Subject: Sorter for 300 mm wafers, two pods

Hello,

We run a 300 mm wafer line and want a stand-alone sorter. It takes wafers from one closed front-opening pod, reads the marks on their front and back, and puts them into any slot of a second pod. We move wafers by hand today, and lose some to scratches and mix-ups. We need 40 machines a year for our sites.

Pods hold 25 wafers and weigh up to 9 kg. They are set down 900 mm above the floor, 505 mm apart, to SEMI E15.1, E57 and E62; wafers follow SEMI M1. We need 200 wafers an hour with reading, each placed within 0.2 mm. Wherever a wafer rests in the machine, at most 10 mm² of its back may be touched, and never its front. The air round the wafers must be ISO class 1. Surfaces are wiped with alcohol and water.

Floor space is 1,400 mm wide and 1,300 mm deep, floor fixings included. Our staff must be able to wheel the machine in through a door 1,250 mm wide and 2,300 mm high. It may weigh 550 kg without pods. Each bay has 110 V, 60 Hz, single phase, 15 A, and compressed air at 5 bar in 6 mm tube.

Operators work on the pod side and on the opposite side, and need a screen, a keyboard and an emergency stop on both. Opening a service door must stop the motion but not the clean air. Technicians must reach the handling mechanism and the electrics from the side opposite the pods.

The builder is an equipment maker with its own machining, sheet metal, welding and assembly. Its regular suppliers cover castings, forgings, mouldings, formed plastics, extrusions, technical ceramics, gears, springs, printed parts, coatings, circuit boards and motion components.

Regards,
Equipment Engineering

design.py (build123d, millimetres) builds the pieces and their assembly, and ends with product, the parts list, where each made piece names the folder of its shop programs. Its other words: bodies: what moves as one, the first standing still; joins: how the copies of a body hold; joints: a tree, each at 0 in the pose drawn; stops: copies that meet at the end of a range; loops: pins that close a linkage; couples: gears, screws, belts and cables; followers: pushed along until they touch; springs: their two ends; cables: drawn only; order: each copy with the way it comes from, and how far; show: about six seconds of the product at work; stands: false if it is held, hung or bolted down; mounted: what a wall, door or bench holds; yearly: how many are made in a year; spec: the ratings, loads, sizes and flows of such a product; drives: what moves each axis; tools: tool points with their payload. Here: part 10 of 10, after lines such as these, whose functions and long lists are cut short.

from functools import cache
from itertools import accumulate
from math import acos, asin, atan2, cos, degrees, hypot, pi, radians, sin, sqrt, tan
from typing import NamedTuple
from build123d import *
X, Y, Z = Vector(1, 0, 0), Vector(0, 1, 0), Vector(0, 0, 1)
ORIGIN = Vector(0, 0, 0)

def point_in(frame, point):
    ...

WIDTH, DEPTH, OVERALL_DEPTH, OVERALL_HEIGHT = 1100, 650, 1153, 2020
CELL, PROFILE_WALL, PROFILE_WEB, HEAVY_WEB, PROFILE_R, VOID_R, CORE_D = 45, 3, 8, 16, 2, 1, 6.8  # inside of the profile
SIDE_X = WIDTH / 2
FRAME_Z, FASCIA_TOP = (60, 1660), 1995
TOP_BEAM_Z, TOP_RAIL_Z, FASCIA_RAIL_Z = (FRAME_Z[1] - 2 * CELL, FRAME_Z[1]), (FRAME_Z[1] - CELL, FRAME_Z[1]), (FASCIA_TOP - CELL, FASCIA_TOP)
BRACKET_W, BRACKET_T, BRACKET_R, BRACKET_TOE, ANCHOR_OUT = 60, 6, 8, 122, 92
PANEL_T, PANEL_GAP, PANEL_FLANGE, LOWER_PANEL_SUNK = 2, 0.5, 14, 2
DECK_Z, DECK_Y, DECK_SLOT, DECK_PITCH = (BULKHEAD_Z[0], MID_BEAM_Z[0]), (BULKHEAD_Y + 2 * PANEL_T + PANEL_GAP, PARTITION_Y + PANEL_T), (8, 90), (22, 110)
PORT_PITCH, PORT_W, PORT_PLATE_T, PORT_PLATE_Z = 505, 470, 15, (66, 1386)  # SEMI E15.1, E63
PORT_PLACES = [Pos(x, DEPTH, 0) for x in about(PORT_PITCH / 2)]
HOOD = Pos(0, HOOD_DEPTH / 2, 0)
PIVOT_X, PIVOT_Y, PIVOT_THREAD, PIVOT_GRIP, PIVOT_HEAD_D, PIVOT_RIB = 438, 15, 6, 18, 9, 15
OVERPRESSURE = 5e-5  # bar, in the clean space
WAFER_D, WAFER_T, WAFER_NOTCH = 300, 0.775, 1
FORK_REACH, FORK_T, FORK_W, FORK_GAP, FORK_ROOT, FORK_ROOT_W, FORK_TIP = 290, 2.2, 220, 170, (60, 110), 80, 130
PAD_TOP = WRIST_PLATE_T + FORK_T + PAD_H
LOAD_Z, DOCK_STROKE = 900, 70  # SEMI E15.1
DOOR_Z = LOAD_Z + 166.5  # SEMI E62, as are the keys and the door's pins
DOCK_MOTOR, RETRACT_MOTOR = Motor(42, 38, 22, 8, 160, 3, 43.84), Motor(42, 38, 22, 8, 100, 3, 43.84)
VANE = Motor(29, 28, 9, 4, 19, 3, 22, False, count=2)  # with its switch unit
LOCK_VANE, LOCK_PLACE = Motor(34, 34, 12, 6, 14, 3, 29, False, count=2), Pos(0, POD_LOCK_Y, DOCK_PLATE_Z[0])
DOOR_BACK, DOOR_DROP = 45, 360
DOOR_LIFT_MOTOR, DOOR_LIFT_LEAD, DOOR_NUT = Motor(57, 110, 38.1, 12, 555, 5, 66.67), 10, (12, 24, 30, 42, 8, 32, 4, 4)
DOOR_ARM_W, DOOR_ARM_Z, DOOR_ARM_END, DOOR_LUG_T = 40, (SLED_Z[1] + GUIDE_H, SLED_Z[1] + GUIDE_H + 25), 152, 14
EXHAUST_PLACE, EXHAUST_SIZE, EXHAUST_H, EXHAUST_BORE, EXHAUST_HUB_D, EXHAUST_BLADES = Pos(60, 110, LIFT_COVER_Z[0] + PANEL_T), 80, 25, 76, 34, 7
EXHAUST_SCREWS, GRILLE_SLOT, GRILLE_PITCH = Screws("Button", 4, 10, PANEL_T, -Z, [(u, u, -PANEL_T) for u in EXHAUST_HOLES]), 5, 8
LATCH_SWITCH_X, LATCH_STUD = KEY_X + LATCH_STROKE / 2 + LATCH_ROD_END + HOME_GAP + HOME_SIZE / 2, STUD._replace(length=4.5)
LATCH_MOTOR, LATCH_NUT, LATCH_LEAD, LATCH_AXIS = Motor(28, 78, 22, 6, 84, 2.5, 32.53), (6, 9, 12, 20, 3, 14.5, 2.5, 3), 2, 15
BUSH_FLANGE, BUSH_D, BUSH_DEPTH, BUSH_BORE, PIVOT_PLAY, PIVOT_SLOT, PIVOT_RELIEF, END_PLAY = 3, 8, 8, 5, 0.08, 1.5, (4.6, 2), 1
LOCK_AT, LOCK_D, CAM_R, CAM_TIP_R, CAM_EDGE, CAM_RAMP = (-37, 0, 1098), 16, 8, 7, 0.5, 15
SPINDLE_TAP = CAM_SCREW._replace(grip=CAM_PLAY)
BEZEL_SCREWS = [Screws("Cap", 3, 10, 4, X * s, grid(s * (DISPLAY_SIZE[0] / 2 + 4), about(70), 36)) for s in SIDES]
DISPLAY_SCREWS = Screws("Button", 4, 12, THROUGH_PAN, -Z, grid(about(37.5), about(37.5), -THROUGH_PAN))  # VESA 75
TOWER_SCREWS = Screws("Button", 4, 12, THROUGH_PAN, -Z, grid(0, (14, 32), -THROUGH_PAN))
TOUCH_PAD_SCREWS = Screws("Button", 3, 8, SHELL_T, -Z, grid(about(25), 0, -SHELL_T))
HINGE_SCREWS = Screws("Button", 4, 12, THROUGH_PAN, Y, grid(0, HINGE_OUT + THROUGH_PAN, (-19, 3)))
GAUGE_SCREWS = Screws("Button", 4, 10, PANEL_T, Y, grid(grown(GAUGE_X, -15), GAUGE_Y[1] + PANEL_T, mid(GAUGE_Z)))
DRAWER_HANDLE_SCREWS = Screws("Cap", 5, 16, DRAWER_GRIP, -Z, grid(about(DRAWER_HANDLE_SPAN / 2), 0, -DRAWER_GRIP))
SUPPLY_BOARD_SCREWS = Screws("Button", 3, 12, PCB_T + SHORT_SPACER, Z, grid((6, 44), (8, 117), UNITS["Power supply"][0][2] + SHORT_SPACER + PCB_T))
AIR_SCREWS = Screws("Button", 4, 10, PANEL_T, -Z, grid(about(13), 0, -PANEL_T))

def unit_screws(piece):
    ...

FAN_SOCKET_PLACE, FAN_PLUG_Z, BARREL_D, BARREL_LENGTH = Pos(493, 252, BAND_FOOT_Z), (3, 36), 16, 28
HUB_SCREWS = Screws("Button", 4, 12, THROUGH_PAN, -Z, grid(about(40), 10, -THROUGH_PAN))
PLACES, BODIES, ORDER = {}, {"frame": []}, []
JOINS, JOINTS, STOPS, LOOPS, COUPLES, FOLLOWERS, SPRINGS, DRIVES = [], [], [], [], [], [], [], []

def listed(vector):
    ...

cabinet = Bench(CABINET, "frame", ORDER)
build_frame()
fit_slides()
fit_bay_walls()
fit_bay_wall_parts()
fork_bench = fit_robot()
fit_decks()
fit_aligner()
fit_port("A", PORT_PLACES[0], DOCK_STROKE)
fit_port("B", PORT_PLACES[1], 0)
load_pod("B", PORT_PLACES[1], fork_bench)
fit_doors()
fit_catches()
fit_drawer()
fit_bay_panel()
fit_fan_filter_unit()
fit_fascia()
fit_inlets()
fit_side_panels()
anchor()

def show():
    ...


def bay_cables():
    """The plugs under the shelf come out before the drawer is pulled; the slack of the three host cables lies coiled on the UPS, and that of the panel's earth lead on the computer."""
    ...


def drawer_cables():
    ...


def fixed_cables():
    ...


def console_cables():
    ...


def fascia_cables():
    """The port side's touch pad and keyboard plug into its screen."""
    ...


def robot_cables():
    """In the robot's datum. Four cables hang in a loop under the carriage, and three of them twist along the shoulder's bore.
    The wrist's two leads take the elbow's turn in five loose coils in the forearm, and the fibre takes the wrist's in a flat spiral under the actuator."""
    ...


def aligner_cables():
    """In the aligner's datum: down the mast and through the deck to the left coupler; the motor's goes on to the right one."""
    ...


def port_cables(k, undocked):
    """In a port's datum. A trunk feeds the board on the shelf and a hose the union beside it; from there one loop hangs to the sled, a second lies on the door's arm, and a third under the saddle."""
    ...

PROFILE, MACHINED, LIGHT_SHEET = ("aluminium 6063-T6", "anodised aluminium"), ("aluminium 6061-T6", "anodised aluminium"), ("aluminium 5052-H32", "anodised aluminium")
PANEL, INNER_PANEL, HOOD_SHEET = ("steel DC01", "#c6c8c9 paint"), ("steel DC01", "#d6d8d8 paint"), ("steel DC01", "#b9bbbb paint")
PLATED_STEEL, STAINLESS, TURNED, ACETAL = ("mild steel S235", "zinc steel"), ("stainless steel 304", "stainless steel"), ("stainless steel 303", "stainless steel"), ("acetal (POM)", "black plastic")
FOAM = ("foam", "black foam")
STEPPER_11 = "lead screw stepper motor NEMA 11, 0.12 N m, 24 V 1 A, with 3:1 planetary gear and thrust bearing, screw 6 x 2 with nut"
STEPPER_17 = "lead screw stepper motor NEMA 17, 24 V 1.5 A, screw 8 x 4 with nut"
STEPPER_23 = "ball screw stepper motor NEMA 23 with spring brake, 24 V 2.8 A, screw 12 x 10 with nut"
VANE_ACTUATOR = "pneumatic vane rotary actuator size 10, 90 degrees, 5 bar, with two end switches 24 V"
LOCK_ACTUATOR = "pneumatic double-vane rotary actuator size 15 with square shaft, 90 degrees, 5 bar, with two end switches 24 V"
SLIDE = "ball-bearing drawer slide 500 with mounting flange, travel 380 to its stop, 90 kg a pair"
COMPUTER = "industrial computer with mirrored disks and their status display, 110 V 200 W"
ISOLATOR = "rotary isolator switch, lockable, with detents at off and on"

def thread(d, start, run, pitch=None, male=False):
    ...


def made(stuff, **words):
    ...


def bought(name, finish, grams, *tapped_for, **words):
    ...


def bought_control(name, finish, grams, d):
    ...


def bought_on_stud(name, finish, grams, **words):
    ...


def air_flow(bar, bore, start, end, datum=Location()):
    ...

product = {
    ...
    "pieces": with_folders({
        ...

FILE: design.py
        "Key lever": made(TURNED),
        "Lever pin": {"bought": "ISO2338 4x12"},
        "Key pin": bought("coiled pin ISO 8748, 3 x 14", "stainless steel", 0.6),
        "Latch rod": made(TURNED),
        "Latch lug": made(MACHINED),
        "Latch guide": made(ACETAL),
        "Latch switch": bought("side-sensing inductive proximity switch 10 x 10, M4 stud, 24 V", "#d98a2b plastic", 4, threads=[thread(LATCH_STUD.d, ORIGIN, Z * -LATCH_STUD.length, male=True)]),
        "Door pin": made(TURNED),
        "Suction cup": bought("flat suction cup 28, conductive silicone", "black rubber", 2, material="silicone"),
        "Suction cup on pod": bought("flat suction cup 28, conductive silicone", "black rubber", 2, material="silicone"),
        "Mapper finger": made(MACHINED),
        "Mapper fibre head": bought("through-beam optical fibre head 3 x 8", "stainless steel", 0.4),
        "Lamp bar": bought("indicator bar with six LED lamps, 24 V 2 W", "dark grey plastic", 130, material="ABS"),
        "Port board": made(("FR4", "#23402a plastic")),

        "Tube union": bought_on_stud("push-in union block for five 2 mm air tubes, M4 stud", "grey plastic", 10, material="PBT-GF30"),
        "Trunk coupler": bought("bulkhead connector D-sub 37, 5 A, with two hooded plugs", "grey plastic", 95, material="PBT-GF30 V0"),
        "Door hub": bought("terminal box with IO-Link hub for eight switches, fibre amplifier and air tees, 24 V 2 W", "dark grey plastic", 55, material="PA6"),
        "Dock motor": bought(STEPPER_17, "black paint", 260, DOCK_MOTOR.taps()),
        "Dock screw": bought(STEPPER_17, "stainless steel", 70),
        "Retract motor": bought(STEPPER_17, "black paint", 260, RETRACT_MOTOR.taps()),
        "Retract screw": bought(STEPPER_17, "stainless steel", 45),
        "Lead nut": bought(STEPPER_17, "brass", 12),
        "Latch motor": bought(STEPPER_11, "black paint", 280, LATCH_MOTOR.taps()),
        "Latch screw": bought(STEPPER_11, "stainless steel", 12),
        "Latch nut": bought(STEPPER_11, "brass", 8),
        "Door lift motor": bought(STEPPER_23, "black paint", 1500, DOOR_LIFT_MOTOR.taps()),
        "Door lift screw": bought(STEPPER_23, "steel", 500),
        "Door lift nut": bought(STEPPER_23, "steel", 150),
        "Vane actuator": bought(VANE_ACTUATOR, "aluminium", 35, VANE.taps()),
        "Vane actuator shaft": bought(VANE_ACTUATOR, "steel", 3),
        "Lock actuator": bought(LOCK_ACTUATOR, "aluminium", 70, LOCK_VANE.taps()),
        "Lock actuator shaft": bought(LOCK_ACTUATOR, "steel", 5),
        "Pod": bought("front-opening pod for 25 wafers of 300 mm", "#4a4038 plastic", 3300, material="PC ESD"),
        "Pod door": bought("door of a front-opening pod, 300 mm", "#4a4038 plastic", 950, material="PC ESD"),
        "Latch stile": made(PROFILE),
        "Hinge stile": made(PROFILE),
        "Window rail": made(PROFILE),
        "Pane": made(("PC ESD", "#2c2830 plastic")),
        "Pane blank": made(("aluminium 5052-H32", "#8d9092 paint")),
        "Pivot bush": made(ACETAL),
        "Pivot pin": made(TURNED, threads=[thread(PIVOT_THREAD, Z * PIVOT_RELIEF[1], Z * (PIVOT_GRIP - 3), male=True)]),
        "Mullion": made(("steel DC01", "#3a3c3e paint")),
        "Window jamb": made(("steel DC01", "#3a3c3e paint")),
        "Window seal": made(FOAM),
        "Console seal": made(FOAM),
        "Guard switch": bought("transponder-coded guard switch, two channels, reads 15 mm to front and sides, 24 V 1 W", "black plastic", 30),
        "Guard actuator": bought("coded transponder tag for a guard door", "black plastic", 8, material="PBT-GF30"),
        "Door magnet": bought_on_stud("deep pot magnet 16 x 18, M4 stud, 45 N", "zinc steel", 26),
        "Strike disc": bought("countersunk steel strike disc 20 x 3 for a pot magnet", "zinc steel", 7),
        "Door buffer": bought("self-adhesive door buffer 8 x 3", "black plastic", 0.2, material="PA6"),
        "Console shell": made(("ABS", "#76787a plastic")),
        "Console pan": made(("steel DC01", "#6a6c6e paint")),
        "Display": bought("open-frame touch screen 10.4 inch with USB hub, VESA 75, 12 V 12 W", "#38383e paint", 1500, DISPLAY_SCREWS.deep(), *BEZEL_SCREWS),
        "Screen bezel": made(("aluminium 6061-T6", "#d2d3d2 paint")),
        "Lamp tower": bought("signal tower 25 mm, four LED tiers, wall mount, 24 V 3 W", "#dcdcd8 plastic", 110, TOWER_SCREWS.deep()),
        "Stop button": bought_control("emergency-off mushroom switch 22 mm, twist release, 3 NC 24 V", "#e2453c plastic", 55, 22),
        "Stop backing": bought("backing plate for an emergency-off switch", "#b98d1e plastic", 4, material="ABS"),
        "Start button": bought_control("lit push switch 16 mm, 24 V", "#1f8a4c plastic", 14, 16),
        "Power lamp": bought_control("LED pilot lamp 22 mm, 24 V 0.5 W", "#6e1a26 plastic", 22, 22),
        "Key switch": bought_control("key switch 16 mm, two positions, 24 V", "chrome", 35, 16),
        "Ring nut M22": bought("ring nut M22 x 1", "black plastic", 2, threads=[thread(22, ORIGIN, Z * 4, pitch=1)]),
        "Ring nut M16": bought("ring nut M16 x 1", "black plastic", 1, threads=[thread(16, ORIGIN, Z * 4, pitch=1)]),
        "Lock barrel": bought_control("quarter-turn lock 16 mm with two-pin insert, detents and stops", "chrome", 55, LOCK_D),
        "Lock spindle": bought("quarter-turn lock 16 mm with two-pin insert, detents and stops", "chrome", 25, SPINDLE_TAP),
        "Lock cam": made(STAINLESS),
        "Touch pad": bought("touch pad with three buttons, USB 5 V", "#e2dbb8 plastic", 80, TOUCH_PAD_SCREWS.deep()),
        "Touch plate": bought("touch pad with three buttons, USB 5 V", "#53585f paint", 4, material="glass"),
        "Keyboard tray": made(("aluminium 6061-T6", "#a5a39c paint")),
        "Keyboard": bought("flat keyboard module, 84 keys, USB 5 V", "#c9cecb plastic", 280, material="ABS"),
        "Keyboard mask": made(("aluminium 5052-H32", "#67747f paint")),
        "Hinge barrel": bought("torque hinge 2 N m with stops at 0 and 90 degrees", "aluminium", 60, HINGE_SCREWS.deep()),
        "Hinge leaf": bought("torque hinge 2 N m with stops at 0 and 90 degrees", "steel", 20),
        "Fascia": made(("steel DC01", "#66686c paint")),
        "Bay panel": made(("steel DC01", "#b6b9b8 paint")),
        "Panel catch": bought("magnetic catch 60 N with reed switch", "#a9a59a plastic", 35),
        "Connector plate": made(STAINLESS),
        "Network socket": bought("snap-in RJ45 coupler", "white plastic", 8, material="ABS"),
        "Serial socket": bought("snap-in D-sub socket, 9 ways", "#8a7a66 plastic", 6, material="PA6"),
        "Parallel socket": bought("snap-in D-sub socket, 25 ways", "#b5b2aa plastic", 12, material="PA6"),
        "Board plate": made(INNER_PANEL),
        "Harness plug": bought("25-way snap-in socket with hooded plug", "#b9b2a4 plastic", 30, material="PA6"),
        "Signal plug": bought("6-way snap-in socket with plug", "#dedad0 plastic", 12, material="PA6"),
        "Interface board": made(("FR4", "#23402a plastic")),
        "Processor module": bought("plug-on processor module 96 x 61, 5 V 3 W", "#4a5a30 plastic", 55),
        "Board spacer": bought("spacer 3.2 x 6 x 10", "white plastic", 0.3, material="PA6"),
        "Short spacer": bought("spacer 3.2 x 6 x 5", "white plastic", 0.15, material="PA6"),
        "Gauge bracket": made(STAINLESS),
        "Pressure gauge": bought("differential pressure transmitter 0 to 25 Pa with display, 24 V 2 W", "#dcdad2 plastic", 300, GAUGE_SCREWS),
        "Gauge display": bought("differential pressure transmitter 0 to 25 Pa with display, 24 V 2 W", "#3c453f paint", 9, material="glass"),
        "Slide track": bought(SLIDE, "zinc steel", 600),
        "Slide runner": bought(SLIDE, "zinc steel", 650),
        "Drawer": made(MACHINED),
        "Drawer handle": bought("bow handle 125 x 52, M5", "aluminium", 60, DRAWER_HANDLE_SCREWS),
        "UPS": bought("uninterruptible power supply 700 VA 110 V with remote emergency power-off input", "#c9c6be plastic", 13200, unit_screws("UPS")),
        "Computer": bought(COMPUTER, "#8c9185 paint", 10500, unit_screws("Computer")),
        "Disk display": bought(COMPUTER, "#27306e paint", 7, material="glass"),
        "Power supply": bought("enclosed power supply 110 V to 24 V 150 W", "zinc steel", 900, unit_screws("Power supply"), SUPPLY_BOARD_SCREWS),
        "Supply board": made(("FR4", "#14508c plastic")),
        "Port driver": bought("four-axis stepper driver 24 V 4 A", "#8d9092 plastic", 650, unit_screws("Port driver")),
        "Servo amplifier": bought("three-axis servo amplifier with heat sink, 110 V 400 W", "black paint", 4800, unit_screws("Servo amplifier")),
        "Earth bar": bought("earth terminal bar, ten ways", "aluminium", 260, unit_screws("Earth bar")),
        "Divider": made(("steel DC01", "#a6a9ab paint")),
        "Isolator": bought(ISOLATOR, "#e3d44a plastic", 40, threads=[thread(22, ORIGIN, Z * -16, pitch=1, male=True)]),
        "Isolator knob": bought(ISOLATOR, "#d0403c plastic", 20),
        "Isolator contacts": bought("two-pole switch block 25 A 110 V with auxiliary contact, for the isolator", "dark grey plastic", 130, threads=[thread(22, (0, 0, -PANEL_T), Z * -17, pitch=1)]),
        "Gear plate": made(INNER_PANEL),
        "Gear rail": bought("mounting rail 35 x 7.5, 276 long", "zinc steel", 90),
        "Short gear rail": bought("mounting rail 35 x 7.5, 70 long", "zinc steel", 23),
        "Circuit breaker": bought("circuit breaker, two poles, 15 A 110 V", "#c8c8c4 plastic", 240, material="PA6"),
        "Contactor": bought("contactor 18 A, coil 24 V", "dark grey plastic", 480, material="PA6"),
        "Safety relay": bought("safety relay, two channels, 24 V", "#8e2a2a plastic", 190, material="PA6"),
        "Fuse block": bought("row of six touch-proof fuse terminals 5 x 20, 250 V: three T3.15 A, two T4 A, one T8 A", "black plastic", 110, material="PA6"),
        "Terminal strip": bought("row of 13 rail terminals, 4 mm2", "grey plastic", 210, material="PA6"),
        "Air set": bought("air filter regulator with pressure switch, 0 to 8 bar, 6 mm push-in", "aluminium", 290, AIR_SCREWS),
        "Valve block": bought("block of six solenoid valves with vacuum ejector, and a dump valve that vents all but the ejector's feed, 24 V", "#c8c8c4 plastic", 550, AIR_SCREWS),
        "Drawer latch": bought("drop bolt latch, bolt 6 mm", "#9a9a96 paint", 45),
        "Drawer bolt": bought("drop bolt latch, bolt 6 mm", "stainless steel", 12),
        "Drawer plug": bought("blind-mate modular connector, plug, six modules: 8 mains contacts 16 A, 17 motor contacts 10 A, 144 signal contacts 4 A", "dark grey plastic", 220, material="PBT-GF30 V0"),
        "Drawer socket": bought("blind-mate modular connector, touch-proof floating socket, six modules: 8 mains contacts 16 A, 17 motor contacts 10 A, 144 signal contacts 4 A", "dark grey plastic", 190, material="PBT-GF30 V0"),
        "Riser": made(LIGHT_SHEET),
        "Facility plate": made(STAINLESS),
        "Drip tray": made(STAINLESS),
        "Plug bracket": made(INNER_PANEL),
        "Mains inlet": bought("flanged locking mains inlet NEMA L5-15, 125 V 15 A", "white plastic", 60, material="PA6 V0"),
        "Air inlet": bought_control("bulkhead push-in elbow for 6 mm air tube, M16", "chrome", 40, BARREL_D),
        "Fan socket": bought("sealed panel socket M16, 6 poles and earth, 250 V 5 A", "chrome", 25, threads=[thread(BARREL_D, Z * z, Z * run, pitch=1, male=True) for z, run in ((0, -BARREL_LENGTH), (FAN_PLUG_Z[0], 8))]),
        "Fan plug": bought("screw-locking cable plug M16, 6 poles and earth, 250 V 5 A", "black plastic", 20, threads=[thread(BARREL_D, Z * FAN_PLUG_Z[0], Z * 9, pitch=1)]),
        "Console hub": bought("console terminal box with video and USB receiver, 24 V 4 W", "dark grey plastic", 190, HUB_SCREWS),
        "Grommet": bought("open grommet for a 20 mm hole, bore 14", "black rubber", 2, material="rubber EPDM"),
        "Earth lug": bought("crimp ring terminal M4 for the earth wire, 2.5 mm2", "zinc steel", 1.5, material="copper"),
        "Earth tab": bought("weld-on earth tab 6.3 x 0.8, for a push-on terminal", "steel", 1.8, material="mild steel S235"),
        "Tie mount": bought("self-adhesive tie mount 20 x 20 with cable tie", "#ece9da plastic", 2, material="PA6"),
        "Cable tie": bought("cable tie 4 mm", "#ece9da plastic", 0.3, material="PA6"),
        "Button screw M3x8": {"bought": "ISO7380 M3x8"},
        "Button screw M3x12": {"bought": "ISO7380 M3x12"},
        "Button screw M3x16": {"bought": "ISO7380 M3x16"},
        "Button screw M4x6": {"bought": "ISO7380 M4x6"},
        "Button screw M4x10": {"bought": "ISO7380 M4x10"},
        "Button screw M4x12": {"bought": "ISO7380 M4x12"},
        "Button screw M4x16": {"bought": "ISO7380 M4x16"},
        "Button screw M4x25": {"bought": "ISO7380 M4x25"},
        "Button screw M5x10": {"bought": "ISO7380 M5x10"},
        "Button screw M5x12": {"bought": "ISO7380 M5x12"},
        "Button screw M5x16": {"bought": "ISO7380 M5x16"},
        "Cap screw M2.5x8": {"bought": "ISO4762 M2.5x8"},
        "Cap screw M2.5x16": {"bought": "ISO4762 M2.5x16"},
        "Cap screw M3x10": {"bought": "ISO4762 M3x10"},
        "Cap screw M3x12": {"bought": "ISO4762 M3x12"},
        "Cap screw M3x16": {"bought": "ISO4762 M3x16"},
        "Cap screw M4x10": {"bought": "ISO4762 M4x10"},
        "Cap screw M4x12": {"bought": "ISO4762 M4x12"},
        "Cap screw M4x16": {"bought": "ISO4762 M4x16"},
        "Cap screw M4x20": {"bought": "ISO4762 M4x20"},
        "Cap screw M4x25": {"bought": "ISO4762 M4x25"},
        "Cap screw M5x16": {"bought": "ISO4762 M5x16"},
        "Cap screw M5x20": {"bought": "ISO4762 M5x20"},
        "Cap screw M5x25": {"bought": "ISO4762 M5x25"},
        "Cap screw M6x20": {"bought": "ISO4762 M6x20"},
        "Cap screw M6x25": {"bought": "ISO4762 M6x25"},
        "Cap screw M8x20": {"bought": "ISO4762 M8x20"},
        "Cap screw M8x25": {"bought": "ISO4762 M8x25"},
        "Countersunk screw M3x8": {"bought": "ISO10642 M3x8"},
        "Countersunk screw M4x16": {"bought": "ISO10642 M4x16"},
        "Set screw M3x4": {"bought": "ISO4026 M3x4"},
        "Set screw M4x6": {"bought": "ISO4026 M4x6"},
        "Set screw M6x16": {"bought": "ISO4026 M6x16"},
    }),
    "bodies": BODIES,
    "joins": JOINS,
    "joints": JOINTS,
    "stops": STOPS,
    "loops": LOOPS,
    "couples": COUPLES,
    "followers": FOLLOWERS,
    "springs": SPRINGS,
    "drives": DRIVES,
    "tools": [{"on": "Fork-1", "at": fork_bench.point((FORK_REACH, 0, PAD_TOP)), "payload_kg": 0.3},
              *[{"on": f"Dock plate-{k}", "at": listed(point_in(place, Z * LOAD_Z)), "payload_kg": 9} for k, place in enumerate(PLACES["Dock plate"], 1)]],
    "stands": False,
    "mounted": [f"{piece}-{k}" for piece in ("Floor bracket", "Floor anchor") for k in range(1, 5)],
    # Supply: 110 V 15 A at the mains inlet; 3 x 2.5 mm2 through the right coupler, the isolator and the 15 A breaker. Each branch has its own fuse before the terminal strip.
    # Live behind the breaker: only power supply 1 (T3.15 A; 24 V 6.3 A for logic and the safety circuits).
    # Through the main contactor: both fans (T3.15 A; 0.9 A each, up the right riser with their 0 to 10 V pair), the UPS (T8 A; 700 VA, by way of both couplers), which feeds the computer (2 A), and the drive contactor.
    # Through the drive contactor: both servo amplifiers (T4 A and 2 A each) and power supply 2 (T3.15 A; 24 V 6.3 A, port drivers).
    # Each supply board fuses its 24 V. The computer serves both screens (12 V 1 A), keyboard, touch pad and ID readers through the left coupler, and the drives and interface board by CAN.
    # Host: the network, serial and parallel sockets each have a cable of their own to the computer's like port.
    # Amplifier 1: lift motor with its brake, shoulder, elbow, and the column's exhaust fan (24 V). Amplifier 2: wrist, chuck, and the fork's wafer sensor (24 V, in the wrist's cable).
    # All five servos are wound for 100 V and have absolute encoders. Port drivers 1 and 2: dock, door back, door lift with its brake, latch.
    # Each port's trunk (37 x 0.25 mm2) unplugs at the plate's coupler, and ends on its port board, which hands on the four motors and the lift's brake, and fuses the 24 V (0.6 A) of five home switches, three pod sensors, the pod lock's two switches,
    # protrusion beam, exhaust fan, lamp bar and door hub (mapper beam, two latch switches, two switches on each finger); their signals go back through the trunk to the driver's inputs and outputs.
    # The door is sensed at both ends of both its strokes. It goes back only unlatched, down only when sensed back, and below the last slot only with both fingers stowed.
    # The fingers swing out only with the protrusion beam clear; the robot enters a port only while its door is sensed down; the pod is unlocked only with its door latched.
    # Interface board (24 V 1 A): pressure transmitter, fan speed, air pressure switch, key switch, both safety relays' monitors, and four relays for the lamp towers' tiers.
    # Safety relay 1: both stop buttons in series; it holds the main contactor. Their third contacts and the isolator's auxiliary one close the UPS's remote-off loop, so each cuts its output too.
    # Safety relay 2: both guard switches and the bay panel's reed switches; it holds the drive contactor, and the fans run on. The start button resets both relays.
    # The valve block's dump valve is fed through a contact of each relay in series, by way of both couplers, so either relay drops it.
    # For teaching, a pendant's three-position enabling switch bridges the two guard switches while it is held, and the drives are limited to 250 mm/s at the fork.
    # Right coupler: 7 mains contacts, 15 motor phases with their earth, and 143 for the port trunks (74), encoders (30), brake, fans, sensors, lamps, safety loops, dump valve (3) and CAN.
    # Earth: inlet to facility plate and frame; terminal strip to earth bar and drawer; straps to drawer, board plate, hood and console, each on a screw of its own, and to the bay panel's tab; a core in each servo's cable to its case.
    # Air: 5 bar from the air inlet by 6 mm tube through the air set to the valve block, and from there by its dump valve to two pod locks and four mapper actuators, and by its ejector, which is fed ahead of that valve, to four suction cups.
    "cables": [*bay_cables(), *drawer_cables(), *fixed_cables(), *console_cables(), *fascia_cables(), *robot_cables(), *aligner_cables(), *port_cables(0, DOCK_STROKE), *port_cables(1, 0)],
    "order": ORDER,
    "show": show(),
    "spec": {
        "size": [OVERALL_DEPTH, 2 * (SIDE_X - CELL + BRACKET_TOE), OVERALL_HEIGHT],  # 1100 wide without the floor brackets
        "grams": 470000,
        "volts": 110,
        "watts": 900,
        "wafer": WAFER_D,
        # Clean air falls from the main filter, and leaves through the decks and the floor, or past each port's drives through its exhaust fan.
        "flows": [air_flow(OVERPRESSURE, DECK_SLOT[0], Z * TOP_BEAM_Z[0], Z * FRAME_Z[0], HOOD),
                  *[air_flow(OVERPRESSURE, GRILLE_SLOT, (0, -CELL, DOOR_ARM_Z[0] - DOOR_DROP / 2), EXHAUST_PLACE.position - Z * EXHAUST_H, place) for place in PORT_PLACES]],
        "mates": [*[[f"Dock plate-{k}", "load port", listed(point_in(place, Z * LOAD_Z)), [0, 0, 1]] for k, place in enumerate(PLACES["Dock plate"], 1)],
                  *[[f"Port door-{k}", "port door", cabinet.on(place=place).point((0, PORT_PLATE_T, DOOR_Z)), cabinet.way(Y)] for k, place in enumerate(PORT_PLACES, 1)]],
    },
}
